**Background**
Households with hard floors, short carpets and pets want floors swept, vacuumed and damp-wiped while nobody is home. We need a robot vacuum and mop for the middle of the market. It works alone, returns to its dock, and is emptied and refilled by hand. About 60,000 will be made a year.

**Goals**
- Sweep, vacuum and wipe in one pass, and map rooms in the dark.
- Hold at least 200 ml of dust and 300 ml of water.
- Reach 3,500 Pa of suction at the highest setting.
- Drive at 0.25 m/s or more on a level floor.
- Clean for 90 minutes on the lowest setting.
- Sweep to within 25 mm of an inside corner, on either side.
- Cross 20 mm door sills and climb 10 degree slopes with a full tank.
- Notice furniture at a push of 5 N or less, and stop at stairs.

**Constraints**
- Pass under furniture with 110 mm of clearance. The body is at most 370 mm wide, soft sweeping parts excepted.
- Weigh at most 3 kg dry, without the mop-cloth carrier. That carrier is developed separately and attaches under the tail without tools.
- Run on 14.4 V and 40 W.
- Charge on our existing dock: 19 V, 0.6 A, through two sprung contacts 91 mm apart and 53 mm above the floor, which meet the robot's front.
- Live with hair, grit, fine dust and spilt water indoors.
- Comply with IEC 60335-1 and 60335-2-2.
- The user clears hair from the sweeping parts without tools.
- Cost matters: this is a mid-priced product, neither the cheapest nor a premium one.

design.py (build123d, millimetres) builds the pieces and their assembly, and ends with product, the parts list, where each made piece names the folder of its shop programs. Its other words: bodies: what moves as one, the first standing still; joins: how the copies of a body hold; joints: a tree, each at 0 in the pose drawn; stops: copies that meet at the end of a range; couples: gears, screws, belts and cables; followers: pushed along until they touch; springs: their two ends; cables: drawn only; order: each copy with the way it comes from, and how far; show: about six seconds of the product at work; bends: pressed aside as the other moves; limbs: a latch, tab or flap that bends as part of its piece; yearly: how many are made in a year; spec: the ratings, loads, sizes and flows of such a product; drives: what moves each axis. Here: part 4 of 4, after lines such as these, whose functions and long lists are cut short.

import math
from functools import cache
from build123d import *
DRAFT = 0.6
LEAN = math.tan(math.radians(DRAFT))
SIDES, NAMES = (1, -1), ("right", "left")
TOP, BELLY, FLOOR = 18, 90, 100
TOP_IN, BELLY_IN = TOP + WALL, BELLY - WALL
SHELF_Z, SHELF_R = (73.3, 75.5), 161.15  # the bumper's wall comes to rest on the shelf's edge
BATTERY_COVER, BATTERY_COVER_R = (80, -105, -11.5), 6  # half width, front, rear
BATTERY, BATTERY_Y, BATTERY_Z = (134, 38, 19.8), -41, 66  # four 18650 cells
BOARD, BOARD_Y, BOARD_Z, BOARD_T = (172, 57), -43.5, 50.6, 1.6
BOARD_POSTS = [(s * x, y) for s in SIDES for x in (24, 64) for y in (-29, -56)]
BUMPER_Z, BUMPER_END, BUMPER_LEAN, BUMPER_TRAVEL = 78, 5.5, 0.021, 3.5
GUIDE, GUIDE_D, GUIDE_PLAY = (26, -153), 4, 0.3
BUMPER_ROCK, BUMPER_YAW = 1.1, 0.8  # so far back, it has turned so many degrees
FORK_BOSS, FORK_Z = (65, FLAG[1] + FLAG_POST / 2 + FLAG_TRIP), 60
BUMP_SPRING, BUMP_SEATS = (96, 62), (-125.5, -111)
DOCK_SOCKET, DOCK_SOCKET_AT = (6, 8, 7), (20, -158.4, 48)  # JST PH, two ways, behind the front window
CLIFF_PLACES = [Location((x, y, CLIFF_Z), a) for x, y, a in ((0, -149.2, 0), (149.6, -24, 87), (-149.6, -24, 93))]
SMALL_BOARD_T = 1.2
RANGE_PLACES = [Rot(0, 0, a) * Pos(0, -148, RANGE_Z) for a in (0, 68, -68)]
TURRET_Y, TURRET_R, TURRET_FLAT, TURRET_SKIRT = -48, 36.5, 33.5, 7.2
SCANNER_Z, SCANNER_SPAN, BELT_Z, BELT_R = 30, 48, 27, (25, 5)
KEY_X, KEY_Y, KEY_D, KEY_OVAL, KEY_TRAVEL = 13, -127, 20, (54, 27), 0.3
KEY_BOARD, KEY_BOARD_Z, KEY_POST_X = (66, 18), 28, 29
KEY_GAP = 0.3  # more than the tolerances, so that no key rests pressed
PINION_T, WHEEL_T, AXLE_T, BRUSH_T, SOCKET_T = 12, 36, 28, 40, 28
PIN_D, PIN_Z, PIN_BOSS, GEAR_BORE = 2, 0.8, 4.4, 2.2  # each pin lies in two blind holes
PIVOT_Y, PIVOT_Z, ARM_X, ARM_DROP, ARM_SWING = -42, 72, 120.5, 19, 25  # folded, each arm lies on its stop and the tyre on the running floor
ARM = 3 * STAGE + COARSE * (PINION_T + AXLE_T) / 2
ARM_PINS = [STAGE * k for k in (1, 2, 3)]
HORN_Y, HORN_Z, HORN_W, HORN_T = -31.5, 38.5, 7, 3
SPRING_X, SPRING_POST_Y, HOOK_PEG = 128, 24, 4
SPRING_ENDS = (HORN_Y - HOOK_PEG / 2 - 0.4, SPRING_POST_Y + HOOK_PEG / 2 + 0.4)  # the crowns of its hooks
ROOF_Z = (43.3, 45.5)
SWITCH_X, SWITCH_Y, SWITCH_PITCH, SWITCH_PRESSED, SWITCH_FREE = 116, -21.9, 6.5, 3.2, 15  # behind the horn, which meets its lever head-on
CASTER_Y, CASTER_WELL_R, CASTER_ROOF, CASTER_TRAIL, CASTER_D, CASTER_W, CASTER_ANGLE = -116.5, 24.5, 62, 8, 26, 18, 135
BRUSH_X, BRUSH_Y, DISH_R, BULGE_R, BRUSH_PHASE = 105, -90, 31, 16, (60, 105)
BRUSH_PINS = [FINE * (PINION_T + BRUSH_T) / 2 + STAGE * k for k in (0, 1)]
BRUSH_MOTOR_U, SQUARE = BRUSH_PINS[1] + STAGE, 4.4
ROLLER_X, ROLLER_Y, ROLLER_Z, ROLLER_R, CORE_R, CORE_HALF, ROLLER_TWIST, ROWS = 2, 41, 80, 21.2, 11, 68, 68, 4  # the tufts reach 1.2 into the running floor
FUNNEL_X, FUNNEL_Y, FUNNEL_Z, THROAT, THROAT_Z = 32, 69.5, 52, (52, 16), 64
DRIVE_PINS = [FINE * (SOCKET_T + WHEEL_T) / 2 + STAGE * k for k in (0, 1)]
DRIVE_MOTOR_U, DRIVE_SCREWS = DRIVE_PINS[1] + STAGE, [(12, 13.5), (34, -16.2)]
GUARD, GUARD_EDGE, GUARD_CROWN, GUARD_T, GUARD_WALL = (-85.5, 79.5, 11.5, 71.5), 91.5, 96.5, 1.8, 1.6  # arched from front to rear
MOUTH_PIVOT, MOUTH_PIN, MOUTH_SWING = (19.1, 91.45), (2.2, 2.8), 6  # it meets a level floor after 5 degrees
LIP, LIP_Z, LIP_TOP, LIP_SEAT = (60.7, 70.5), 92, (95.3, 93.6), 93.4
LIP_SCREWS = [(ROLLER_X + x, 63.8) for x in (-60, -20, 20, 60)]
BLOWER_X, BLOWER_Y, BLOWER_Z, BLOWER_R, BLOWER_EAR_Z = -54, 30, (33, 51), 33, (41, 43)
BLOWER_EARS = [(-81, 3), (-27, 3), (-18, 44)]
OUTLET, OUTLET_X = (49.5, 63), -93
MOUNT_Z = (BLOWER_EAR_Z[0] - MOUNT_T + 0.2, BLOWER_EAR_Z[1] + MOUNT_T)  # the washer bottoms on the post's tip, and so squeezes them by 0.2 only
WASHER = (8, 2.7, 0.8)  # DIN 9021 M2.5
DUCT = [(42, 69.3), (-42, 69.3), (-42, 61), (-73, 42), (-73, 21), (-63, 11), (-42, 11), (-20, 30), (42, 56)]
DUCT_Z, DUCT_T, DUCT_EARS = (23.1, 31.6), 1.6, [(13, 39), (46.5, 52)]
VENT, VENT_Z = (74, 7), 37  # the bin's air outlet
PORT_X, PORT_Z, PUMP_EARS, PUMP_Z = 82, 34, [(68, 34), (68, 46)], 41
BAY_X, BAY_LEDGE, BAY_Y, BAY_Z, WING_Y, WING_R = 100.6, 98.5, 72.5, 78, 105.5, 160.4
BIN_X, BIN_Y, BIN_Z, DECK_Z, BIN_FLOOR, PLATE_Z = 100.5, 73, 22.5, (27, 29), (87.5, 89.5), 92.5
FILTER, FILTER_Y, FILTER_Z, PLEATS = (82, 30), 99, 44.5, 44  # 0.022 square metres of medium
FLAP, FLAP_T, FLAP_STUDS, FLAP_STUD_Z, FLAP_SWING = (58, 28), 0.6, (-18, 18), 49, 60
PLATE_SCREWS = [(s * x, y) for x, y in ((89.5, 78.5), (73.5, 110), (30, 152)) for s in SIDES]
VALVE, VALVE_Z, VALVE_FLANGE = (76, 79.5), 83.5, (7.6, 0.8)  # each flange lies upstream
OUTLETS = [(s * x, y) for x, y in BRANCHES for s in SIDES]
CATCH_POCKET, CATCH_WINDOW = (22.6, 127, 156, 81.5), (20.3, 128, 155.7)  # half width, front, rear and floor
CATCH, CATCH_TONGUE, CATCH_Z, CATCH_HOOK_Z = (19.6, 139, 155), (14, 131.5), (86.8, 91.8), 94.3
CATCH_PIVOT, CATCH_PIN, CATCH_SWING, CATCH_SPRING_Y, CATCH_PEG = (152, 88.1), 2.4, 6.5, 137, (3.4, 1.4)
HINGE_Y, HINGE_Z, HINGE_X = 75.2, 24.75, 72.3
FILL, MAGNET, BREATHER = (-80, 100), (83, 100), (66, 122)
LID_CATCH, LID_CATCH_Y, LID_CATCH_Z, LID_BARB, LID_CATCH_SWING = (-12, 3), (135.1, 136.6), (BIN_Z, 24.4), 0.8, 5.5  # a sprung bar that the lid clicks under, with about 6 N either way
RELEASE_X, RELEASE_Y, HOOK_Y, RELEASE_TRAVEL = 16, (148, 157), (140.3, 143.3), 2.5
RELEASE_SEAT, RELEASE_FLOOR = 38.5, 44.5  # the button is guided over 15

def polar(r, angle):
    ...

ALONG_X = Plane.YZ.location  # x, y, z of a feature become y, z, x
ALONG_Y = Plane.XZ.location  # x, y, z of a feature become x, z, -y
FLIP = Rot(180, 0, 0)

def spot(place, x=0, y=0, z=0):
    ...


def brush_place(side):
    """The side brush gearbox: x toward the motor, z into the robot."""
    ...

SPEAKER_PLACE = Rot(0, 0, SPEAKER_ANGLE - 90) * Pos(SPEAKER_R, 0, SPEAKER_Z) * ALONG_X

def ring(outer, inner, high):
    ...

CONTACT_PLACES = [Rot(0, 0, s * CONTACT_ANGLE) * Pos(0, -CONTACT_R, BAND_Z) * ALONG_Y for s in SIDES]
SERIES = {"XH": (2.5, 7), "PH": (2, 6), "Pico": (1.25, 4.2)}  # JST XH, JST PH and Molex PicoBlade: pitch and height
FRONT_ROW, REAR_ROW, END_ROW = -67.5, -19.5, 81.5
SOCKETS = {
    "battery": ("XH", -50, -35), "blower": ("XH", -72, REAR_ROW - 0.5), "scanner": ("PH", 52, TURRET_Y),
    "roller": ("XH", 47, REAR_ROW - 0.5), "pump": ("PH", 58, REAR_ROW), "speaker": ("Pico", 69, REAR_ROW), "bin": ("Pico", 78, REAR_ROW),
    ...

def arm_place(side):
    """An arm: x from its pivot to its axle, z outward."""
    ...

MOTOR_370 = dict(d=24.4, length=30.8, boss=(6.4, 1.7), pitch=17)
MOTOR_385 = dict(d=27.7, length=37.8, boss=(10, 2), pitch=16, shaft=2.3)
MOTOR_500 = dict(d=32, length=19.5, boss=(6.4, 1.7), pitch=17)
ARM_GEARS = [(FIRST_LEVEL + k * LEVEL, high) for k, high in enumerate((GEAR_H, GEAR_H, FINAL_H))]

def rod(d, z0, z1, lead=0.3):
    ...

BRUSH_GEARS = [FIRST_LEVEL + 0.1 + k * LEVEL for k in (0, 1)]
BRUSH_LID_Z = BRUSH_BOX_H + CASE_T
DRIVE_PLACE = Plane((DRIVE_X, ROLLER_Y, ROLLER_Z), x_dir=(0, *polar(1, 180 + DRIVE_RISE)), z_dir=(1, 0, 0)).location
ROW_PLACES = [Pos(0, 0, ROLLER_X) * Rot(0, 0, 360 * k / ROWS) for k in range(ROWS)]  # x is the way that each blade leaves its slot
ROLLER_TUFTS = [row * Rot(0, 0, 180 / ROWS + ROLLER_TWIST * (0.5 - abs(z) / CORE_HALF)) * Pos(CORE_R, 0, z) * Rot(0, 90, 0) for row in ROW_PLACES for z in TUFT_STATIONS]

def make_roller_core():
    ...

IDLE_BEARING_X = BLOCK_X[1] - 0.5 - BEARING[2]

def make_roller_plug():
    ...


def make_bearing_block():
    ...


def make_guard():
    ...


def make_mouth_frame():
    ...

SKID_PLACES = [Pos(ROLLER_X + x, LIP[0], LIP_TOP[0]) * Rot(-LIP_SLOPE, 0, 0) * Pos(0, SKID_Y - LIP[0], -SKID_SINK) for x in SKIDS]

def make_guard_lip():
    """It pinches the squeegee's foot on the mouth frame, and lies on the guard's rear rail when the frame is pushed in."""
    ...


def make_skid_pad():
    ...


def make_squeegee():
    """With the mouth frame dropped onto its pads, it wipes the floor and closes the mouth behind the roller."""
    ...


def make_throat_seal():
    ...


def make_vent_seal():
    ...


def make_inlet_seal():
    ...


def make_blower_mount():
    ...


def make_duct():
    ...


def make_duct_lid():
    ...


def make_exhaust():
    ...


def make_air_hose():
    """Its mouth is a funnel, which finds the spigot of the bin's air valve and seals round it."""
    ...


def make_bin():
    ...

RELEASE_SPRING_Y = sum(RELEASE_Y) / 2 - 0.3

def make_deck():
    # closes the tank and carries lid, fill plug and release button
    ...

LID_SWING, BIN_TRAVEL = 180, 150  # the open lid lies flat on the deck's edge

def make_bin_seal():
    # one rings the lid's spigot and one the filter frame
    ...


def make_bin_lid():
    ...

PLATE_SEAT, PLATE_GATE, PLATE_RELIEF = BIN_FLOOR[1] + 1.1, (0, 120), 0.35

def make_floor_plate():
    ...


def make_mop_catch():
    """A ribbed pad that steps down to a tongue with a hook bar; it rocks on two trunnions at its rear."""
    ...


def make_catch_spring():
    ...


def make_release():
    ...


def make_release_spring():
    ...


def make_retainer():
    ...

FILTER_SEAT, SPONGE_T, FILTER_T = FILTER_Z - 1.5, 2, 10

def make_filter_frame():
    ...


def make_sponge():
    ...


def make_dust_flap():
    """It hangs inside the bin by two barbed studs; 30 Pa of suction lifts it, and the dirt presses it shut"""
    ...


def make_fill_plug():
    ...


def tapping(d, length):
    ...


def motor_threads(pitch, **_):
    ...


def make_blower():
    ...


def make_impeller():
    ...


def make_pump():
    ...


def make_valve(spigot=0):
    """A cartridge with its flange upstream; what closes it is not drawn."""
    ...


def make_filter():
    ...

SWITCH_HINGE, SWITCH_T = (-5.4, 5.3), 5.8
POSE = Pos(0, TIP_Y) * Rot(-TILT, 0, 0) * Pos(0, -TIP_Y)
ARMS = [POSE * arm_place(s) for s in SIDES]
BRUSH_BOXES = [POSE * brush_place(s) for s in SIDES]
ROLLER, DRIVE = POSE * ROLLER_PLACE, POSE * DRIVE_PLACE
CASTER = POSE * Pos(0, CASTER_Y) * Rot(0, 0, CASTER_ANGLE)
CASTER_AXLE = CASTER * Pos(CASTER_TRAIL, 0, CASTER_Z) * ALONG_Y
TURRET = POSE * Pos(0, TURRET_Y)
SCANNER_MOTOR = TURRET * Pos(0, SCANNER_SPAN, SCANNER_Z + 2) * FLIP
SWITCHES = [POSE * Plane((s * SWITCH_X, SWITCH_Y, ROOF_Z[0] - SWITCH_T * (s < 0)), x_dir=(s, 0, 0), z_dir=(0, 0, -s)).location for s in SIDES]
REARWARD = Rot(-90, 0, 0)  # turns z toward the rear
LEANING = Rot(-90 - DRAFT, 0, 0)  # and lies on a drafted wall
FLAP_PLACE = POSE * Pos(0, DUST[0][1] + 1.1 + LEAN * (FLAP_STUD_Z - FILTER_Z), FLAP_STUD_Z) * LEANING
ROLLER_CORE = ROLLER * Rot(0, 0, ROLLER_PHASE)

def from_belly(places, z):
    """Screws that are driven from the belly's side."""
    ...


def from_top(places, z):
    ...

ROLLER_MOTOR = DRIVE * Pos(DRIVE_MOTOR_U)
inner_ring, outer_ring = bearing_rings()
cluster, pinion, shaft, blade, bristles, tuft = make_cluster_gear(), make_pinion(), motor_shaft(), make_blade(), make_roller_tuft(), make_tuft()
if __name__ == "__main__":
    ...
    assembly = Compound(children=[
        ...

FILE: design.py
        ROLLER_CORE * make_roller_core(),  # Roller core-1
        ROLLER * make_roller_plug(),  # Roller plug-1
        *[ROLLER_CORE * place * blade for place in ROW_PLACES],  # Roller blade
        *[ROLLER_CORE * place * bristles for place in ROLLER_TUFTS],  # Roller tuft
        ROLLER * Pos(0, 0, IDLE_BEARING_X) * inner_ring,  # Roller bearing inner ring-1
        ROLLER * Pos(0, 0, IDLE_BEARING_X) * outer_ring,  # Roller bearing outer ring-1
        ROLLER * make_bearing_block(),  # Bearing block-1
        POSE * make_guard(),  # Roller guard-1
        POSE * make_mouth_frame(),  # Mouth frame-1
        POSE * Pos(ROLLER_X) * make_squeegee(),  # Squeegee-1
        POSE * make_guard_lip(),  # Guard lip-1
        *[place * tapping(2.2, 6.5) for place in from_belly(LIP_SCREWS, LIP_SEAT)],  # Lip screw
        *[POSE * place * make_skid_pad() for place in SKID_PLACES],  # Skid pad

        POSE * Pos(0, FUNNEL_Y + 0.2 - LEAN * (BELLY_IN - THROAT_Z), THROAT_Z) * LEANING * make_throat_seal(),  # Throat seal-1
        POSE * make_blower(),  # Blower-1
        POSE * Pos(BLOWER_X, BLOWER_Y) * make_impeller(),  # Impeller-1
        *[place * make_blower_mount() for place in from_belly(BLOWER_EARS, BLOWER_EAR_Z[1]) + from_top(BLOWER_EARS, BLOWER_EAR_Z[0])],  # Blower mount
        *[place * ring(*WASHER) for place in from_top(BLOWER_EARS, MOUNT_Z[0])],  # Blower washer
        *[place * tapping(2.2, 9.5) for place in from_top(BLOWER_EARS, MOUNT_Z[0] - WASHER[2])],  # Blower screw
        POSE * make_exhaust(),  # Exhaust duct-1
        POSE * Pos(BLOWER_X, BLOWER_Y, DUCT_Z[1]) * make_inlet_seal(),  # Inlet seal-1
        POSE * make_duct(),  # Suction duct-1
        POSE * make_duct_lid(),  # Duct lid-1
        POSE * Pos(0, DUCT[0][1] - LEAN * (VENT_Z - DUCT_Z[0]), VENT_Z) * Rot(DRAFT, 0, 0) * REARWARD * make_vent_seal(),  # Vent seal-1
        *[place * tapping(2.6, 8) for place in from_top(DUCT_EARS, DUCT_Z[1] - 2)],  # Duct screw
        POSE * ALONG_Y * make_pump(),  # Air pump-1
        *[place * tapping(2.6, 8) for place in from_top(PUMP_EARS, PUMP_Z - 2)],  # Pump screw
        POSE * Pos(PORT_X, 0, PORT_Z) * REARWARD * make_air_hose(),  # Air hose-1

        POSE * make_bin(),  # Bin-1
        POSE * make_deck(),  # Bin deck-1
        POSE * make_floor_plate(),  # Bin floor plate-1
        *[place * tapping(2.2, 6.5) for place in from_belly(PLATE_SCREWS, PLATE_SEAT)],  # Floor plate screw
        POSE * make_mop_catch(),  # Mop catch-1
        POSE * Pos(0, CATCH_SPRING_Y, CATCH_POCKET[3]) * make_catch_spring(),  # Catch spring-1
        POSE * Pos(PORT_X, BIN_Y + VALVE_FLANGE[1], PORT_Z) * REARWARD * make_valve(4.6),  # Check valve-1
        POSE * Pos(*VALVE, VALVE_Z) * make_valve(),  # Outlet valve-1
        POSE * Pos(*BREATHER, DECK_Z[0]) * FLIP * rod(7.6, 0, 0.3, 0.05),  # Tank breather-1
        FLAP_PLACE * make_dust_flap(),  # Dust flap-1
        POSE * Pos(*FILL, DECK_Z[0]) * make_fill_plug(),  # Fill plug-1
        POSE * Pos(*MAGNET, DECK_Z[0] - 3) * rod(6, 0, 3, 0.15),  # Bin magnet-1
        POSE * make_filter_frame(),  # Filter frame-1
        POSE * Pos(0, FILTER_Y, FILTER_SEAT - SPONGE_T) * make_sponge(),  # Sponge-1
        POSE * Pos(0, FILTER_Y, FILTER_SEAT - SPONGE_T - FILTER_T) * make_filter(),  # Filter-1
        POSE * make_bin_lid(),  # Bin lid-1
        *[POSE * place * make_bin_seal() for place in (Pos(0, 0, DECK_Z[0]), Pos(0, 0, FILTER_SEAT) * Rot(0, 180, 0))],  # Bin seal
        *[POSE * Pos(s * (HINGE_X - 0.5) - 5, HINGE_Y, HINGE_Z) * ALONG_X * rod(PIN_D, 0, 10, 0.2) for s in SIDES],  # Hinge pin
        POSE * make_release(),  # Release button-1
        POSE * Pos(0, RELEASE_SPRING_Y, TOP_IN) * make_release_spring(),  # Release spring-1
        POSE * make_retainer(),  # Release retainer-1
    ])


# ================================================================ the product
def at(x=0, y=0, z=0, frame=POSE):
    return [round(v, 4) for v in spot(frame, x, y, z)]


def way(x=0, y=0, z=0, frame=POSE):
    return [round(a - b, 6) for a, b in zip(spot(frame, x, y, z), spot(frame))]


def copies(name, *numbers):
    return [f"{name}-{n}" for n in numbers]


def every(name, count):
    return copies(name, *range(1, count + 1))


def of_side(name, k, count=1):
    return copies(name, *range(k * count + 1, (k + 1) * count + 1))


def made(name, material, finish, folder=None, **more):
    return {name: {"folder": folder or name.lower().replace(" ", "_"), "material": material, "finish": finish, **more}}


def bought(names, what, **more):
    return {name: {"bought": what, **more} for name in names.split(", ")}


def unit(what, **parts):
    return {name.replace("_", " "): {"bought": what, "material": part[0], "finish": part[1], "grams": part[2], **({"threads": part[3]} if part[3:] else {})} for name, part in parts.items()}


def hinge(name, on, frame, u=0, z=0, **more):
    return {"name": name, "type": "hinge", "on": on, "moves": name, "at": at(u, 0, z, frame), "axis": way(z=1, frame=frame), **more}


def slide(name, on, place, axis, travel, **more):
    return {"name": name, "type": "slide", "on": on, "moves": name, "at": at(*place), "axis": way(*axis), "range": [0, travel], **more}


def put(names, source=None, travel=110, **more):
    return {"put": names if isinstance(names, list) else [names], **({"from": source, "travel": travel} if source else {}), **more}


def group(name, *steps):
    return {"group": name, "steps": list(steps)}


def mesh(follower, driver, ratio, *between):
    return {"follows": follower, "drive": driver, "ratio": ratio, "between": list(between)}


GREY, BLACK, SMOKE, TEAL, ORANGE, WHITE = "#3c3f44 plastic", "#161718 plastic", "#48494d clear plastic", "#4c7574 clear plastic", "#ee6a2c plastic", "#e4e6e2 plastic"
POM = "acetal (POM)"
BELOW, ABOVE, AHEAD, BEHIND = way(z=1), way(z=-1), way(y=-1), way(y=1)  # as the robot runs

pieces = {
    **made("Chassis", "PC-ABS V0", GREY), **made("Battery cover", "PC-ABS V0", GREY), **made("Top cover", "PC-ABS V0", GREY), **made("Turret cap", "ABS", GREY), **made("Key", "PC", GREY),
    **made("Key skin", "TPE", "#dfe3e1 clear plastic", flexible=True), **made("Drip tray", "PC-ABS V0", BLACK),
    **made("Bumper", "PC-ABS", GREY), **made("Lower strip", "ABS", GREY), **made("Front window", "PC", "#26282b plastic"), **made("Rubbing strip", "rubber NBR", "#2a2b2d rubber"),
    **made("Charging contact", "stainless steel 304", "#5c5e62 nickel", flexible=True), **made("Cliff window", "PC", "#707276 clear plastic"), **made("Battery pad", "foam", "black foam"),
    **made("Cliff shade", "PC-ABS V0", BLACK), **made("Range shade", "PC-ABS V0", BLACK), **made("Counterweight", "mild steel S235", "zinc steel"),
    **{name: piece for side in ("Right", "Left") for part, material, finish in (("wheel cover", "PC-ABS V0", GREY), ("wheel housing", "PC-ABS V0", BLACK), ("arm case", "PC", SMOKE), ("arm cover", "PC", SMOKE), ("window", "PC", BLACK))
       for name, piece in made(f"{side} {part}", material, finish).items()},
    **{name: piece for board in ("Main", "Key", "Range", "Cliff") for name, piece in made(f"{board} board", "FR4", "green").items()},
    **{name: piece for spring in ("Bumper", "Arm", "Release") for name, piece in made(f"{spring} spring", "spring steel", "zinc steel").items()},
    **made("Wheel pinion", "PA6", WHITE, "pinion"), **made("Brush pinion", "PA6", WHITE, "pinion"), **made("Roller pinion", "PA6", WHITE), **made("Idler gear", "PA6", WHITE),
    **made("Wheel cluster gear", POM, WHITE, "cluster_gear"), **made("Brush cluster gear", POM, WHITE, "cluster_gear"), **made("Roller cluster gear", POM, WHITE, "cluster_gear"),
    **made("Final cluster gear", POM, WHITE), **made("Axle gear", POM, WHITE), **made("Socket gear", POM, WHITE), **made("Brush shaft gear", POM, WHITE),
    **made("Axle", "cold-heading steel C10C", "zinc steel"), **made("Wheel hub", "ABS", BLACK), **made("Tyre", "rubber NR", "black rubber"),
    **made("Caster holder", POM, BLACK), **made("Caster roller", "PA6", BLACK), **made("Caster stem", "cold-heading steel C10C", "zinc steel"),
    **made("Brush gear case", "PA6", BLACK), **made("Brush gear lid", "PA6", BLACK), **made("Brush hub", POM, "#8c9a4a plastic"), **made("Brush arms", "TPE", "#70725a clear plastic"),
    **made("Roller housing", "PC-ABS V0", BLACK), **made("Roller gear case", "PA6", BLACK), **made("Roller gear cover", "PA6", BLACK), **made("Roller core", "ABS", ORANGE), **made("Roller plug", "ABS", ORANGE),
    **made("Roller blade", "rubber NBR", "#3a3634 rubber"), **made("Squeegee", "rubber NBR", "black rubber"), **made("Bearing block", "ABS", BLACK), **made("Roller guard", "ABS", "#4a4d52 plastic"), **made("Guard lip", "ABS", "#4a4d52 plastic"),
    **made("Mouth frame", "ABS", "#4a4d52 plastic"), **made("Skid pad", "felt", "#85868c felt"), **made("Catch spring", "stainless steel 304", "stainless steel"),
    **made("Throat seal", "rubber NBR", "black rubber", flexible=True), **made("Vent seal", "rubber NBR", "black rubber", flexible=True), **made("Inlet seal", "foam", "black foam"), **made("Blower mount", "silicone", "black rubber"),
    **made("Suction duct", "PC-ABS V0", BLACK), **made("Duct lid", "PC-ABS V0", BLACK), **made("Exhaust duct", "PC-ABS V0", BLACK), **made("Air hose", "silicone", "white rubber"),
    **made("Bin", "PC", TEAL), **made("Bin deck", "PC", TEAL), **made("Bin lid", "PC", TEAL), **made("Bin floor plate", "PC", TEAL), **made("Mop catch", "ABS", "#c5d0c9 plastic"),
    **made("Release button", "ABS", ORANGE), **made("Release retainer", "PC", TEAL), **made("Filter frame", "ABS", BLACK), **made("Sponge", "foam", "black foam"), **made("Bin seal", "rubber NBR", "black rubber"), **made("Fill plug", "silicone", "#3f7fc4 rubber"),
    **made("Dust flap", "silicone", "#55585c rubber"),

    **bought("Lip screw, Cover screw, Sensor screw, Key screw, Strip screw, Arm screw, Roller gear screw, Floor plate screw", "TAPPING 2.2x6.5", finish="blackened steel"),
    **bought("Cliff screw, Cap screw, Range screw, Blower screw", "TAPPING 2.2x9.5"), **bought("Weight screw", "TAPPING 2.6x16"),
    **bought("Board screw, Scanner screw, Housing screw, Roller housing screw, Roller drive screw, Duct screw, Pump screw", "TAPPING 2.6x8"),
    **bought("Top screw, Brush box screw", "TAPPING 2.6x9.5", finish="blackened steel"),
    **bought("Wheel motor screw, Brush motor screw, Roller motor screw", "ISO7045 M2.5x4"),
    **bought("Arm pin", "ISO2338 2x16"), **bought("Brush pin", "ISO2338 2x12"), **bought("Roller gear pin, Hinge pin", "ISO2338 2x10"), **bought("Caster axle", "ISO2338 3x24"),
    **bought("Wheel bearing inner ring, Wheel bearing outer ring, Roller bearing inner ring, Roller bearing outer ring", "BEARING 684"), **bought("Bin magnet", "MAGNET 6x3"),
    **bought("Blower washer", "large washer DIN 9021 M2.5, 2.7 x 8 x 0.8", material="steel", finish="zinc steel", grams=0.28),
    **unit("brushed DC motor 370, 12 V, 6000 rpm, stall 20 mN m 1.3 A, D shaft, with Hall encoder", Wheel_motor=("steel", "zinc steel", 58, motor_threads(**MOTOR_370)), Wheel_motor_shaft=("steel", "steel", 0.3)),
    **unit("brushed DC motor 500, 12 V, 5600 rpm, stall 9 mN m 0.6 A, D shaft", Brush_motor=("steel", "zinc steel", 45, motor_threads(**MOTOR_500)), Brush_motor_shaft=("steel", "steel", 0.3)),
    **unit("brushed DC motor RS-385, 12 V, 9500 rpm, stall 45 mN m 3.8 A, D shaft", Roller_motor=("steel", "zinc steel", 75, motor_threads(**MOTOR_385)), Roller_motor_shaft=("steel", "steel", 0.4)),
    **unit("brushless blower motor with driver, 14.4 V, held to 13 W, 30000 rpm, 3700 Pa with its inlet closed", Blower=("PBT-GF30", BLACK, 115), Impeller=("PBT-GF30", BLACK, 15)),
    **unit("laser scanner with belt drive motor, 360 degrees, 5 V 2 W", Scanner_base=("PC", BLACK, 85), Scanner_head=("PC", "#4a4d52 plastic", 62), Scanner_motor=("steel", "zinc steel", 22),
           Scanner_pulley=(POM, WHITE, 0.8), Scanner_belt=("rubber", "black rubber", 0.4)),
    **unit("lithium-ion battery pack 4S1P 18650, 14.4 V 2.5 Ah, with protection board and thermistor", Battery=("PVC", "#2f62b5 plastic", 200)),
    **unit("micro diaphragm air pump, 5 V 0.8 W", Air_pump=("ABS", WHITE, 16)),
    **unit("voice speaker 28 mm, 8 ohm, 1 W, with lead", Speaker=("steel", "zinc steel", 6)),
    **unit("slotted optical switch, 5 mm gap, 3.3 V, with lead", Bumper_sensor=("PC", BLACK, 1)),
    **unit("JST PH wire-to-wire socket, two ways, 2 A, with pigtails", Dock_socket=("PA6", WHITE, 0.5)),
    **unit("Hall sensor module, 3.3 V, with lead", Bin_sensor=("PC", BLACK, 0.6)),
    **unit("wheel drop microswitch with hinge lever, 12.8 x 6.5, 3 A", Drop_switch=("PBT-GF30", BLACK, 0.5), Drop_lever=("stainless steel 304", "stainless steel", 0.06)),
    **unit("tactile switch 6 x 6 x 5, surface mount, 1.6 N", Key_switch=("PA6", BLACK, 0.25), Key_plunger=(POM, GREY, 0.03)),
    **unit("air check valve cartridge 6 mm with 2.8 mm spigot", Check_valve=("ABS", WHITE, 0.2)),
    **unit("spring-loaded check valve cartridge 6 mm, opens at 3 kPa", Outlet_valve=("ABS", WHITE, 0.3)),  # a full tank stands on it with 0.6 kPa
    **unit("self-adhesive ePTFE vent membrane 7.6 mm, 10 ml/min at 3 kPa", Tank_breather=("PET", WHITE, 0.02)),  # it bleeds off what warmth or the pump leave in the tank
    **unit("mini-pleat fine dust filter 82 x 30 x 10", Filter=("felt", "white", 6)),
    **bought("Tuft", "nylon bristle bundle, 0.2 mm filament, 59 long", material="PA6", finish=BLACK, grams=0.4, flexible=True),
    **bought("Roller tuft", "nylon bristle tuft, 0.15 mm filament, 12 long, with staple", material="PA6", finish=BLACK, grams=0.04, flexible=True),
}

roller_tufts = every("Roller tuft", len(ROLLER_TUFTS))
bodies = {
    "frame": ["Chassis-1"],
    "bumper": ["Bumper-1", "Front window-1", "Right window-1", "Left window-1", "Rubbing strip-1", "Lower strip-1", "Dock socket-1", *every("Charging contact", 2), *every("Strip screw", 6)],
    "caster swivel": ["Caster holder-1", "Caster stem-1", "Caster axle-1"], "caster roll": ["Caster roller-1"],
    "roller": ["Roller core-1", "Roller plug-1", "Socket gear-1", "Roller bearing inner ring-1", *every("Roller blade", ROWS), *roller_tufts],
    "roller idler": ["Idler gear-1"], "roller cluster": ["Roller cluster gear-1"], "roller rotor": ["Roller motor shaft-1", "Roller pinion-1"],
    "scanner": ["Scanner head-1"], "scanner rotor": ["Scanner pulley-1"], "fan": ["Impeller-1"],
    "bin": ["Bin-1", "Bin deck-1", "Bin floor plate-1", "Catch spring-1", "Fill plug-1", "Bin magnet-1", "Filter frame-1", "Bin seal-2", "Sponge-1", "Filter-1", "Release retainer-1", "Release spring-1",
            "Check valve-1", "Outlet valve-1", "Tank breather-1", "Dust flap-1", *every("Floor plate screw", 6), *every("Hinge pin", 2)],
    "bin lid": ["Bin lid-1", "Bin seal-1"], "bin release": ["Release button-1"], "mop catch": ["Mop catch-1"],
    "mouth": ["Mouth frame-1", "Squeegee-1", "Guard lip-1", *every("Lip screw", 4), *every("Skid pad", 3)],
}

joints = [
    {**slide("bumper", "frame", (0, GUIDE[1], SHELF_Z[1]), (0, 1, 0), BUMPER_TRAVEL), "type": "turn-slide", "about": BELOW,
     "range": {"slide": [0, BUMPER_TRAVEL], "turn": [-BUMPER_YAW, BUMPER_YAW]}, "after": {"bumper.slide": BUMPER_ROCK}},
    hinge("caster swivel", "frame", CASTER, z=CASTER_ROOF), hinge("caster roll", "caster swivel", CASTER_AXLE),
    hinge("roller", "frame", ROLLER), hinge("roller idler", "frame", DRIVE, DRIVE_PINS[0], 6), hinge("roller cluster", "frame", DRIVE, DRIVE_PINS[1], 4), hinge("roller rotor", "frame", ROLLER_MOTOR),
    hinge("scanner", "frame", TURRET, z=BELT_Z), hinge("scanner rotor", "frame", SCANNER_MOTOR * FLIP), hinge("fan", "frame", POSE * Pos(BLOWER_X, BLOWER_Y, BLOWER_Z[1])),
    slide("bin", "frame", (0, FILTER_Y, BAY_Z), (0, 1, 0), BIN_TRAVEL, comes_out=True, lifted=True, after={"bin release": RELEASE_TRAVEL}, holds_by=["Release button-1", "Top cover-1"]),
    slide("bin release", "bin", (0, RELEASE_Y[0], DECK_Z[1]), (0, 0, 1), RELEASE_TRAVEL),
    hinge("mouth", "frame", POSE * Pos(ROLLER_X, *MOUTH_PIVOT) * ALONG_X, range=[0, MOUTH_SWING], holds_by="load"),  # it floats: the floor lifts it, and its weight lets it down
    hinge("mop catch", "bin", POSE * Pos(0, *CATCH_PIVOT) * ALONG_X, range=[0, CATCH_SWING]),
    hinge("bin lid", "bin", POSE * Pos(0, HINGE_Y, HINGE_Z) * ALONG_X, range=[-LID_SWING, 0], lifted=True, after={"bin release": RELEASE_TRAVEL, "bin": BIN_TRAVEL}, holds_by=["Bin lid-1", "Release retainer-1"]),
]
limbs = [
    {"name": "lid catch", "of": "Release retainer-1", "box": [[LID_CATCH[0], LID_CATCH_Y[0] - 0.5, LID_CATCH_Z[0] - 0.5], [LID_CATCH[1] + 1, LID_CATCH_Y[1] + 0.05, LID_CATCH_Z[1] + 0.1]],
     "at": at(LID_CATCH[0], sum(LID_CATCH_Y) / 2, sum(LID_CATCH_Z) / 2), "axis": BELOW, "range": [0, LID_CATCH_SWING]},
    {"name": "dust flap", "of": "Dust flap-1", "box": [[-FLAP[0], -FLAP[1], -1], [FLAP[0], -4, 1]], "at": at(0, -4, FLAP_T / 2, FLAP_PLACE), "axis": way(x=-1), "range": [0, FLAP_SWING]},
]
stops = [{"joint": "bumper.slide", "at": 0, "between": ["Lower strip-1", "Chassis-1"]}, {"joint": "bumper.slide", "at": BUMPER_TRAVEL, "between": ["Bumper-1", "Chassis-1"]}]
stops += [{"joint": "bin release", "at": 0, "between": ["Release button-1", "Release retainer-1"]}, {"joint": "bin release", "at": RELEASE_TRAVEL, "between": ["Release button-1", "Bin deck-1"]}]
stops += [{"joint": "bin lid", "at": end, "between": ["Bin lid-1", "Bin deck-1"]} for end in (-LID_SWING, 0)]
stops += [{"joint": "mouth", "at": 0, "between": ["Guard lip-1", "Roller guard-1"]}, {"joint": "mouth", "at": MOUTH_SWING, "between": ["Mouth frame-1", "Roller guard-1"]}]
stops += [{"joint": "mop catch", "at": 0, "between": ["Mop catch-1", "Bin floor plate-1"]}, {"joint": "mop catch", "at": CATCH_SWING, "between": ["Mop catch-1", "Bin-1"]}]
couples = [
    mesh("roller idler", "roller", -SOCKET_T / WHEEL_T, "Idler gear-1", "Socket gear-1"),
    mesh("roller cluster", "roller idler", -WHEEL_T / PINION_T, "Roller cluster gear-1", "Idler gear-1"),
    mesh("roller rotor", "roller cluster", -WHEEL_T / PINION_T, "Roller pinion-1", "Roller cluster gear-1"),
    {"follows": "scanner rotor", "drive": "scanner", "between": ["Scanner pulley-1", "Scanner head-1"], "belt": "Scanner belt-1"},
]
drives = [
    {"joint": "roller", "by": ["Roller motor-1", "Roller motor shaft-1"], "rated": 0.048, "peak": 0.12, "speed": 8100},
    {"joint": "scanner", "by": ["Scanner motor-1", "Scanner pulley-1"], "rated": 0.0027, "peak": 0.012, "speed": 1800},
    {"joint": "fan", "by": ["Blower-1", "Impeller-1"], "rated": 0.0029, "peak": 0.004, "speed": 180000},
]
springs = [{"copy": "Release spring-1", "from": ["bin release", at(0, RELEASE_SPRING_Y, TOP_IN)], "to": ["bin", at(0, RELEASE_SPRING_Y, RELEASE_SEAT)]},
           {"copy": "Catch spring-1", "from": ["bin", at(0, CATCH_SPRING_Y, CATCH_POCKET[3])], "to": ["mop catch", at(0, CATCH_SPRING_Y, CATCH_Z[0])]}]
followers = [{"joint": "lid catch", "between": ["Release retainer-1", "Bin lid-1"], "toward": -1}]
# Each "weld" is ultrasonic: the first piece carries the energy director.
# A "press" of a soft piece is its squeeze; the pinions, the axle gears and the caster stem are driven or held by flat or knurl,
# the brush hubs click over two beads, and the wheel bearings are a light fit between shoulders
joins = [
    ["Battery pad-1", "Battery cover-1", "glue"], ["Speaker-1", "Chassis-1", "glue"], ["Bin sensor-1", "Top cover-1", "glue"], ["Key skin-1", "Top cover-1", "glue"], ["Drip tray-1", "Scanner base-1", "glue"], ["Rubbing strip-1", "Bumper-1", "glue"], ["Dock socket-1", "Front window-1", "glue"],
    *[[f"{name} window-1", "Bumper-1", "glue"] for name in ("Front", "Right", "Left")], *[[contact, "Front window-1", "clamp"] for contact in every("Charging contact", 2)],
    ["Caster stem-1", "Caster holder-1", "press"], ["Caster axle-1", "Caster holder-1", "snap"],
    ["Roller pinion-1", "Roller motor shaft-1", "press"],
    ["Roller plug-1", "Roller core-1", "glue"], ["Roller bearing inner ring-1", "Roller plug-1", "press"], ["Roller bearing outer ring-1", "Bearing block-1", "press"],
    *[[blade, "Roller core-1", "glue"] for blade in every("Roller blade", ROWS)], *[[tuft, "Roller core-1", "press"] for tuft in roller_tufts], ["Roller guard-1", "Chassis-1", "snap"],
    *[[skid, "Guard lip-1", "glue"] for skid in every("Skid pad", 3)],
    ["Throat seal-1", "Roller housing-1", "glue"], ["Vent seal-1", "Suction duct-1", "glue"], ["Inlet seal-1", "Suction duct-1", "glue"], ["Duct lid-1", "Suction duct-1", "weld"],
    ["Exhaust duct-1", "Blower-1", "glue"], ["Air hose-1", "Air pump-1", "press"],
    ["Bin deck-1", "Bin-1", "weld"], ["Bin floor plate-1", "Bin-1", "weld"], ["Release retainer-1", "Bin deck-1", "weld"], ["Fill plug-1", "Bin deck-1", "press"], ["Bin magnet-1", "Bin deck-1", "glue"],
    ["Bin seal-1", "Bin lid-1", "glue"], ["Bin seal-2", "Filter frame-1", "glue"], ["Bin seal-2", "Bin-1", "press"],
    ["Filter-1", "Filter frame-1", "press"], ["Check valve-1", "Bin-1", "glue"], ["Outlet valve-1", "Bin-1", "glue"], ["Tank breather-1", "Bin deck-1", "glue"], ["Dust flap-1", "Bin-1", "press"],
    *[[pin, "Bin deck-1", "glue"] for pin in every("Hinge pin", 2)],
]
side_groups = []

for k, (s, side, arm, box) in enumerate(zip(SIDES, NAMES, ARMS, BRUSH_BOXES)):
    own = lambda name, count=1: of_side(name, k, count)
    this = lambda name: own(name)[0]
    case, cover, housing = (f"{side.title()} {name}-1" for name in ("arm case", "arm cover", "wheel housing"))
    suspension, wheel, brush = f"{side} suspension", f"{side} wheel", f"{side} brush"
    wheel_gears, brush_gears = [*own("Wheel cluster gear", 2), this("Final cluster gear")], own("Brush cluster gear", 2)
    inner, outer = own("Wheel bearing inner ring", 2), own("Wheel bearing outer ring", 2)
    bodies.update({
        suspension: [case, cover, this("Wheel motor"), *own("Wheel motor screw", 2), *own("Arm screw", 3), *own("Arm pin", 3), *outer],
        wheel: [this("Axle"), this("Axle gear"), this("Wheel hub"), this("Tyre"), *inner],
        **{f"{wheel} gear {n}": [gear] for n, gear in enumerate(wheel_gears, 1)}, f"{wheel} rotor": [this("Wheel motor shaft"), this("Wheel pinion")], f"{side} drop switch": own("Drop lever"),
        brush: [this("Brush shaft gear"), this("Brush hub"), this("Brush arms"), *own("Tuft", 3)],
        **{f"{brush} gear {n}": [gear] for n, gear in enumerate(brush_gears, 1)}, f"{brush} rotor": [this("Brush motor shaft"), this("Brush pinion")],
        f"{side} key": own("Key"), f"{side} key switch": own("Key plunger"),
    })
    joints += [
        {**hinge(suspension, "frame", arm, range=[0, ARM_SWING]), "axis": way(x=-1)}, hinge(wheel, suspension, arm, ARM), hinge(f"{wheel} rotor", suspension, arm),
        *[hinge(f"{wheel} gear {n}", suspension, arm, u, z + 2) for n, (u, (z, _)) in enumerate(zip(ARM_PINS, ARM_GEARS), 1)],
        hinge(f"{side} drop switch", "frame", SWITCHES[k] * Pos(*SWITCH_HINGE), z=SWITCH_T / 2, range=[0, SWITCH_FREE - SWITCH_PRESSED]),
        # with the wheel hanging, the tufts brush over its tyre; they turn freely once it is folded
        hinge(brush, "frame", box, after={suspension: ARM_SWING}), hinge(f"{brush} rotor", "frame", box, BRUSH_MOTOR_U, BRUSH_LID_Z),
        *[hinge(f"{brush} gear {n}", "frame", box, u, z + 3) for n, (u, z) in enumerate(zip(BRUSH_PINS, BRUSH_GEARS), 1)],
        slide(f"{side} key", "frame", (s * KEY_X, KEY_Y, TOP + 1), (0, 0, 1), KEY_GAP + KEY_TRAVEL), slide(f"{side} key switch", "frame", (s * KEY_X, KEY_Y, KEY_BOARD_Z - 3), (0, 0, 1), KEY_TRAVEL),
    ]
    stops += [{"joint": suspension, "at": end, "between": [case, housing]} for end in (0, ARM_SWING)]
    followers += [{"joint": f"{side} drop switch", "between": [this("Drop lever"), case], "toward": 1}, {"joint": f"{side} key switch", "between": [this("Key plunger"), this("Key")], "toward": -1}]
    step = -WHEEL_T / PINION_T
    couples += [
        mesh(f"{wheel} gear 3", wheel, -AXLE_T / PINION_T, wheel_gears[2], this("Axle gear")), mesh(f"{wheel} gear 2", f"{wheel} gear 3", step, wheel_gears[1], wheel_gears[2]),
        mesh(f"{wheel} gear 1", f"{wheel} gear 2", step, wheel_gears[0], wheel_gears[1]), mesh(f"{wheel} rotor", f"{wheel} gear 1", step, this("Wheel pinion"), wheel_gears[0]),
        mesh(f"{brush} gear 1", brush, -BRUSH_T / PINION_T, brush_gears[0], this("Brush shaft gear")), mesh(f"{brush} gear 2", f"{brush} gear 1", step, brush_gears[1], brush_gears[0]),
        mesh(f"{brush} rotor", f"{brush} gear 2", step, this("Brush pinion"), brush_gears[1]),
    ]
    drives += [
        {"joint": wheel, "by": [this("Wheel motor"), this("Wheel motor shaft")], "rated": 0.16, "peak": 0.35, "speed": 540},  # the current limit sets the peak, to spare the teeth
        {"joint": brush, "by": [this("Brush motor"), this("Brush motor shaft")], "rated": 0.045, "peak": 0.18, "speed": 1050},
    ]
    springs += [
        {"copy": this("Arm spring"), "from": [suspension, at(s * SPRING_X, SPRING_ENDS[0], HORN_Z)], "to": ["frame", at(s * SPRING_X, SPRING_ENDS[1], HORN_Z)]},
        {"copy": this("Bumper spring"), "from": ["bumper", at(s * BUMP_SPRING[0], BUMP_SEATS[0], BUMP_SPRING[1])], "to": ["frame", at(s * BUMP_SPRING[0], BUMP_SEATS[1], BUMP_SPRING[1])]},
    ]
    joins += [[part, case, "press"] for part in outer] + [[part, this("Axle"), "press"] for part in (this("Axle gear"), *inner)] + [[this("Wheel hub"), this("Axle"), "overmould"]]
    joins += [[this("Brush arms"), part, "overmould"] for part in (this("Brush hub"), *own("Tuft", 3))]
    joins += [[this(a), this(b), "press"] for a, b in (("Wheel pinion", "Wheel motor shaft"), ("Brush pinion", "Brush motor shaft"), ("Tyre", "Wheel hub"), ("Brush hub", "Brush shaft gear"))]
    joins += [[this("Drop switch"), housing, "glue"], [this("Key switch"), "Key board-1", "solder"]]
    out, back = way(x=s), way(x=-s)
    side_groups += [
        group(f"{side} wheel", put(this("Axle")), put(this("Wheel hub"), back), put([inner[0], outer[0]], out)),
        group(f"{side} arm", put(case), put([inner[1], outer[1]], out), put([this("Wheel motor"), this("Wheel motor shaft")], back), put(own("Wheel motor screw", 2), out),
              put(this("Wheel pinion"), out), put(own("Arm pin", 3), out), *[put(gear, out) for gear in wheel_gears], put(f"@{side} wheel", back), put(this("Axle gear"), out), put(cover, out),
              put(own("Arm screw", 3), out), put(this("Tyre"), back)),
        group(f"{side} housing", put(housing), put([this("Drop switch"), this("Drop lever")], ABOVE)),
        group(f"{side} brush motor", put(this("Brush gear lid")), put([this("Brush motor"), this("Brush motor shaft")], ABOVE), put(own("Brush motor screw", 2), BELOW), put(this("Brush pinion"), BELOW)),
        group(f"{side} brush gears", put(this("Brush gear case")), put(own("Brush pin", 2), ABOVE), put(this("Brush shaft gear"), ABOVE), *[put(gear, ABOVE) for gear in brush_gears]),
        group(f"{side} side brush", put([this("Brush hub"), *own("Tuft", 3)]), put(this("Brush arms"), BELOW)),
    ]

RIGHTWARD, LEFTWARD = way(x=1), way(x=-1)
both = lambda name: [f"@{side} {name}" for side in NAMES]
# Wheel hubs and brush arms are moulded over what is there
# The top's leads have service loops, so that they are plugged in with it 100 above its seat; the dock harness plugs into the bumper before that slides home.
order = [
    *side_groups,
    group("caster", put("Caster roller-1"), put("Caster axle-1", way(z=1, frame=CASTER_AXLE)), put("Caster holder-1", ABOVE)),
    group("roller drive", put("Roller gear case-1"), put(["Roller motor-1", "Roller motor shaft-1"], LEFTWARD), put(every("Roller motor screw", 2), RIGHTWARD), put("Roller pinion-1", RIGHTWARD),
          *[put(part, RIGHTWARD) for part in (every("Roller gear pin", 2), "Roller cluster gear-1", "Idler gear-1", "Socket gear-1", "Roller gear cover-1", every("Roller gear screw", 2))]),
    group("roller", put("Roller core-1"), *[put(roller_tufts[k:k + 2], way(z=1, frame=ROLLER_CORE * ROLLER_TUFTS[k]), 15) for k in range(0, len(roller_tufts), 2)],
          *[put(f"Roller blade-{n}", way(x=1, frame=ROLLER_CORE * place), 25) for n, place in enumerate(ROW_PLACES, 1)], put("Roller plug-1", LEFTWARD),
          put(["Roller bearing inner ring-1", "Roller bearing outer ring-1"], LEFTWARD), put("Bearing block-1", LEFTWARD)),
    group("guard", put("Roller guard-1"), put("Mouth frame-1", ABOVE), *[put(part, BELOW) for part in ("Squeegee-1", "Guard lip-1", every("Lip screw", 4), every("Skid pad", 3))]),
    group("roller housing", put("Roller housing-1"), put("Throat seal-1", BEHIND)),
    group("blower", put(["Blower-1", "Impeller-1"]), put("Exhaust duct-1", LEFTWARD)),
    group("duct", put("Suction duct-1"), put("Duct lid-1", ABOVE), put("Vent seal-1", BEHIND), put("Inlet seal-1", BELOW)),
    group("pump", put("Air pump-1"), put("Air hose-1", BEHIND)),
    group("key board", put("Key board-1"), put(every("Key switch", 2) + every("Key plunger", 2), ABOVE)),
    group("top", put("Top cover-1"), put("Turret cap-1", ABOVE), put(every("Cap screw", 4), BELOW), put([f"Scanner {part}-1" for part in ("base", "head", "motor", "pulley", "belt")], BELOW),
          *[put(part, BELOW) for part in (every("Scanner screw", 4), "Drip tray-1", every("Key", 2), "Key skin-1", "@key board", every("Key screw", 2), every("Range board", 3), every("Range shade", 3), every("Range screw", 6), "Bin sensor-1")]),
    group("front window", put("Front window-1"), *[put(f"Charging contact-{n}", way(z=1, frame=POSE * place)) for n, place in enumerate(CONTACT_PLACES, 1)], put("Dock socket-1", BEHIND)),
    group("bumper", put("Bumper-1"), put("@front window", BEHIND), put("Right window-1", LEFTWARD, 30), put("Left window-1", RIGHTWARD, 30), put("Rubbing strip-1", AHEAD), put(every("Bumper spring", 2), BEHIND)),
    group("battery cover", put("Battery cover-1"), put("Battery pad-1", ABOVE)),
    group("filter", put("Filter frame-1"), put("Bin seal-2", ABOVE), put("Sponge-1", ABOVE), put("Filter-1", ABOVE)),
    group("lid", put("Bin lid-1"), put("Bin seal-1", BELOW)),
    group("bin", put("Bin-1"), put("Outlet valve-1", ABOVE), put("Check valve-1", AHEAD), put("Dust flap-1", path=[way(y=8), way(z=-60)]), *[put(part, BELOW) for part in ("Catch spring-1", "Mop catch-1", "Bin floor plate-1", every("Floor plate screw", 6))],
          *[put(part, ABOVE) for part in ("Bin deck-1", "Bin magnet-1", "Tank breather-1", "Fill plug-1", "@filter", "@lid")],
          put("Hinge pin-1", RIGHTWARD, 40), put("Hinge pin-2", LEFTWARD, 40), *[put(f"Release {part}-1", ABOVE) for part in ("spring", "button", "retainer")]),
    put("Chassis-1"), put("@caster", BELOW),
    *[put(part, ABOVE) for part in (
        "Caster stem-1", "Counterweight-1", every("Weight screw", 2), every("Cliff window", 3), every("Cliff shade", 3), every("Cliff board", 3), every("Cliff screw", 3), every("Bumper sensor", 2), every("Sensor screw", 2),
        *both("arm"), *both("housing"), every("Housing screw", 6), *both("brush gears"), *both("brush motor"), every("Brush box screw", 4),
        "@roller housing", every("Roller housing screw", 4), "@roller drive", every("Roller drive screw", 2), every("Blower mount", 3), "@blower", copies("Blower mount", 4, 5, 6), every("Blower washer", 3), every("Blower screw", 3),
        "@duct", every("Duct screw", 2), "@pump", every("Pump screw", 2), "Speaker-1", "Main board-1", every("Board screw", len(BOARD_POSTS)))],
    *[put(spring, path=[way(x=9 * s), way(z=-60)]) for s, spring in zip(SIDES, every("Arm spring", 2))],
    put("@bin", BEHIND, 120), put("@top", ABOVE), put(every("Top screw", 7), BELOW),
    put("@bumper", AHEAD, 190), put("Lower strip-1", BELOW), put(every("Strip screw", 6), BELOW),
    put(["Right wheel cover-1", "Left wheel cover-1"], BELOW), put("Battery-1", BELOW),
    put("@battery cover", turn={"at": at(0, BATTERY_COVER[2], BELLY - 1), "axis": LEFTWARD, "angle": 12}, path=[way(y=-2.6, z=0.5), way(z=60)]), put(every("Cover screw", 10), BELOW),
    put("@roller", path=[way(x=-5.4), way(z=70)]),
    put("@guard", turn={"at": at(0, GUARD[3], BELLY), "axis": LEFTWARD, "angle": 10}, path=[way(y=-1.9), way(z=60)]),
    *[put(brush, BELOW) for brush in both("side brush")],
]


def lead(d, colours, *corners, on="frame", end=None):
    """A bundle of wires, one of each colour, along straight runs with an arc at each corner; its far end may ride on a moving body."""
    colours = colours.split()
    spread = 0.52 * d / math.sin(math.pi / len(colours)) if colours[1:] else 0
    points, r = [Vector(corner) for corner in corners], 3.6 * d + spread
    runs = [(b - a).normalized() for a, b in zip(points, points[1:])]
    path = [(points[0], runs[0])]
    for corner, before, after in zip(points[1:], runs, runs[1:]):
        half = math.radians(before.get_angle(after)) / 2
        crown = [(corner + (after - before).normalized() * r * (1 / math.cos(half) - 1), (before + after).normalized())] if half > 0.4 else []
        path += [(corner - before * r * math.tan(half), before), *crown, (corner + after * r * math.tan(half), after)]
    path.append((points[-1], runs[-1]))
    wires = []
    for k, colour in enumerate(colours):
        aside, last, through = Vector(*polar(spread, 360 * k / len(colours))), runs[0], []
        for point, heading in path:
            aside, last = aside - (last + heading) * (aside.dot(heading) / (1 + last.dot(heading))), heading
            through.append([on, at(*(point + aside)), way(*heading)])
        through[-1][0] = end or on
        wires.append({"d": d, "finish": f"{colour} plastic", "through": through})
    return wires


def plug(name, z, pin=0):
    """A lead's start: it rises from its socket, so many pitches off the middle, to that level."""
    series, x, y = SOCKETS[name]
    pitch, high = SERIES[series]
    x, y = (x, y + pin * pitch) if abs(x) == END_ROW else (x + pin * pitch, y)
    return (x, y, BOARD_Z - BOARD_T - high), (x, y, z)


def level(z, *places):
    return [(x, y, z) for x, y in places]


def toward(frame, *points):
    return [spot(frame, *point) for point in points]


WIRE, SIGNAL = 1.3, 0.7  # 24 AWG and 30 AWG
THREE, FOUR, FIVE, SIX = (" ".join(("red", "black", "yellow", "white", "blue", "green")[:n]) for n in range(3, 7))
POLES = ((-0.5, "red"), (0.5, "black"))
RANGE_SOCKET = (0, 2.5)  # on the board's back, away from the wheel's horn
RANGE_MOUTH = [(*RANGE_SOCKET, -SERIES["Pico"][1] - z) for z in (3.5, 0)]
FRONT_LOOP = [(33, -124), (25, -124), (25, -84), (17, -84), (17, -96)]
(DOCK_X, DOCK_Y, DOCK_Z), CONTACT_LUG = DOCK_SOCKET_AT, (41.5, -150.6)
CLIFF_MOUTH = (0, 0, -1.5 - SMALL_BOARD_T - SERIES["Pico"][1])
# Rails: 14.4 V from the pack, 3 A running, through a 5 A fuse and a high-side switch. The power key or the dock turns that on and the controller holds it;
#   off, nothing is drawn. 19 V 0.6 A from the dock's contacts into a charger that needs no controller and feeds the pack ahead of the switch;
#   5 V 1 A from the board's step-down converter; 3.3 V 0.25 A from its linear regulator.
# 14.4 V: each wheel motor on a DRV8870 (0.5 A limit), with its encoder in one six-core lead; the roller motor on a DRV8870 (2.2 A limit), two wires;
#   each side brush motor on a MOSFET with a shunt and a 0.25 A resettable fuse, two wires; the blower on its own driver, four cores with speed and tacho.
# 5 V: the scanner, four cores to the radio module's serial port; the air pump on a MOSFET, two wires; the speaker on a PAM8302, two cores.
# 3.3 V, to the controller's inputs: three cliff boards, three range boards, two bumper sensors, the bin sensor and the key board, one lead each;
#   two drop switches, two wires each, on which the controller stops all drives. There is no brake and no stop button.
# The 12 V motors are pulsed to their rating. Plugs, and the dab of adhesive that relieves each soldered end, are not drawn
leads = [
    lead(1.2, "red red white black black", *[(*SOCKETS["battery"][1:], z) for z in (BOARD_Z + SERIES["XH"][1], 63.6)], (-41, -35, 63.6), (-32, -36, 57), (10, -36, 57), (10, -48, 57), (-45, -48, 57), (-45, -48, BATTERY_Z)),  # with slack to lift the pack out
    lead(1.1, FOUR, *plug("blower", 32), (BLOWER_X, -8, 32), (BLOWER_X, -8, BLOWER_Z[1] + 2.6), (BLOWER_X, BLOWER_Y - 15, BLOWER_Z[1] + 2.6)),
    lead(SIGNAL, FOUR, *plug("scanner", 28), *level(28, (53, 8), (45, 8), (45, -38)), *level(35, (45, TURRET_Y), (33, TURRET_Y))),
    lead(SIGNAL, FIVE, *plug("keys", 40.5), *level(40.5, *FRONT_LOOP), *level(KEY_BOARD_Z - 1.8, (0, -107), (0, KEY_Y + KEY_BOARD[1] / 2))),
    lead(SIGNAL, FIVE, *plug("front range", 40.5), *level(40.5, *[(-x, y) for x, y in FRONT_LOOP], (-15, -124), (0, -138.5)), *toward(RANGE_PLACES[0], (0, 9.5, RANGE_MOUTH[0][2]), *RANGE_MOUTH)),
    lead(SIGNAL, FOUR, *plug("front cliff", 40), (-41, -100, 44), (-38, -136, 44), (-20, -146, 47), (0, CLIFF_PLACES[0].position.Y, 50), *toward(CLIFF_PLACES[0], CLIFF_MOUTH)),
    lead(SIGNAL, "red black", *plug("speaker", 36), (92.3, 0, 36), (92.3, 44, 36), (122, 52, 39), *toward(SPEAKER_PLACE, (0, 0, -9), (0, 0, -5))),
    lead(SIGNAL, THREE, *plug("bin", 29), *level(29, (62, -10), (62, 58), (70, 58), (70, -4), (92.3, -2)), (92.3, 48, 28), *level(22, (MAGNET[0], 62), (MAGNET[0], MAGNET[1] - 7))),
    lead(1, "red black", *plug("dock", 34, -0.5), *level(34, (42, -132), (33, -132), (33, -90), (24, -90), (19, -102), (DOCK_X, -128)), *level(DOCK_Z, (DOCK_X, -143), (DOCK_X, DOCK_Y + DOCK_SOCKET[2])), end="bumper"),
    # the socket's pigtails are soldered to the contacts before these are clipped into the window
    lead(1, "red", (DOCK_X + 1, -156, DOCK_Z + DOCK_SOCKET[1] / 2), *level(56.6, (DOCK_X + 1, -156), CONTACT_LUG), on="bumper"),
    lead(1, "black", (DOCK_X - 1, -156, DOCK_Z + DOCK_SOCKET[1] / 2), *level(56.6, (DOCK_X - 1, -156), (-DOCK_X, -156), (-CONTACT_LUG[0], CONTACT_LUG[1])), on="bumper"),
]
for pin, colour in POLES:
    tab = spot(DRIVE_PLACE, DRIVE_MOTOR_U, -pin * 2 * MOTOR_385["d"] / 3, -MOTOR_385["length"] - 2.5)
    leads.append(lead(WIRE, colour, *plug("roller", 37, pin), (29 + 2 * pin, tab[1], 37), (29 + 2 * pin, *tab[1:]), tab))
    leads.append(lead(WIRE, colour, *plug("pump", PORT_Z, pin - 0.5), (PORT_X + 6 * pin, 3, PORT_Z), (PORT_X + 6 * pin, 12, PORT_Z)))
for k, (s, side) in enumerate(zip(SIDES, NAMES)):
    cliff = spot(CLIFF_PLACES[k + 1], *CLIFF_MOUTH)
    leads += [
        lead(0.9, SIX, *plug(f"{side} wheel", 31), (s * 90.4, -70, 31), (s * 90.4, -70, 62.3), spot(arm_place(s), -10, 0, -MOTOR_370["length"] - 5), end=f"{side} suspension"),
        lead(SIGNAL, FOUR, *plug(f"{side} cliff", 29), (*cliff[:2], 29), cliff),
        lead(SIGNAL, FIVE, *plug(f"{side} range", 37), (s * 106, -106, 37), (s * 113, -100, 37), (s * 98, -72, 33), (s * 124, -56, 24.3), *toward(RANGE_PLACES[k + 1], *RANGE_MOUTH)),
        lead(SIGNAL, THREE, *plug(f"{side} bumper", 37), (s * 49, -98, 37), (s * 49, FORK_BOSS[1], 37), (s * 49, FORK_BOSS[1], FORK_Z - 1), (s * (FORK_BOSS[0] - 3), FORK_BOSS[1], FORK_Z - 1)),
    ]
    for pin, colour in POLES:
        tab = spot(brush_place(s), BRUSH_MOTOR_U, s * pin * 2 * MOTOR_500["d"] / 3, BRUSH_LID_Z + MOTOR_500["length"] + 2.5)  # the left one is wired to turn the other way
        high = 34 if tab[1] < BRUSH_Y else 37.5
        terminal = (s * (SWITCH_X - 5.08 * (pin > 0)), SWITCH_Y + 2.3)
        leads.append(lead(WIRE, colour, *plug(f"{side} brush", high, pin), (*tab[:2], high), tab))
        leads.append(lead(1, colour, *plug(f"{side} drop", 33, pin), (*terminal, 33), (*terminal, ROOF_Z[0] - SWITCH_T / 2 - 0.25)))
cables = [wire for bundle in leads for wire in bundle]


def cleaning(right, left, seconds, **more):
    cleaning.clock = getattr(cleaning, "clock", 0) + seconds
    turned_so_far = {"right brush": 360, "left brush": -360, "roller": -720, "scanner": 360, "fan": 1440}
    return {"move": {"right wheel": -right, "left wheel": left, **{name: rate * cleaning.clock for name, rate in turned_so_far.items()}, **more}, "seconds": seconds, "steady": True}


product = {
    "name": "Robot vacuum and mop", "yearly": 60000,
    "pieces": pieces, "bodies": bodies, "joins": joins, "joints": joints, "limbs": limbs, "bends": [["Throat seal-1", "Bin-1"], ["Vent seal-1", "Bin-1"], *[["Key skin-1", key] for key in every("Key", 2)]],
    "stops": stops, "couples": couples, "followers": followers, "springs": springs, "drives": drives,
    "cables": cables, "order": order,
    "show": [
        {"move": {"right suspension": ARM_SWING, "left suspension": ARM_SWING, "mouth": MOUTH_SWING - 1}, "seconds": 0.8},
        cleaning(720, 720, 2, **{"caster swivel": 90 - CASTER_ANGLE, "caster roll": -1440}), cleaning(750, 750, 0.4, **{"bumper.slide": BUMPER_TRAVEL}),
        cleaning(570, 570, 0.6, **{"bumper.slide": 0, "mouth": 1}), cleaning(840, 300, 1, **{"caster swivel": -CASTER_ANGLE, "mouth": MOUTH_SWING - 1}), cleaning(1200, 660, 1, **{"caster swivel": 90 - CASTER_ANGLE, "caster roll": -2160}),
        cleaning(1230, 690, 0.3, **{"bumper.slide": BUMPER_ROCK, "bumper.turn": BUMPER_YAW}), cleaning(1260, 600, 0.3, **{"bumper.slide": 0, "bumper.turn": 0}),
        {"move": {"bin release": RELEASE_TRAVEL, "mop catch": CATCH_SWING}, "seconds": 0.3},
    ],
    "spec": {
        "grams": 2700,
        "volts": 14.4, "watts": 40,
        "flows": [{"of": "air", "in": at(0, FUNNEL_Y - 4, THROAT_Z + 10), "out": at(OUTLET_X - 10, sum(OUTLET) / 2, sum(BLOWER_Z) / 2), "open": {"dust flap": FLAP_SWING}},
                  {"of": "water", "in": at(*FILL, THROAT_Z), "out": at(*OUTLETS[1], PLATE_Z - 0.7)}],
    },
}
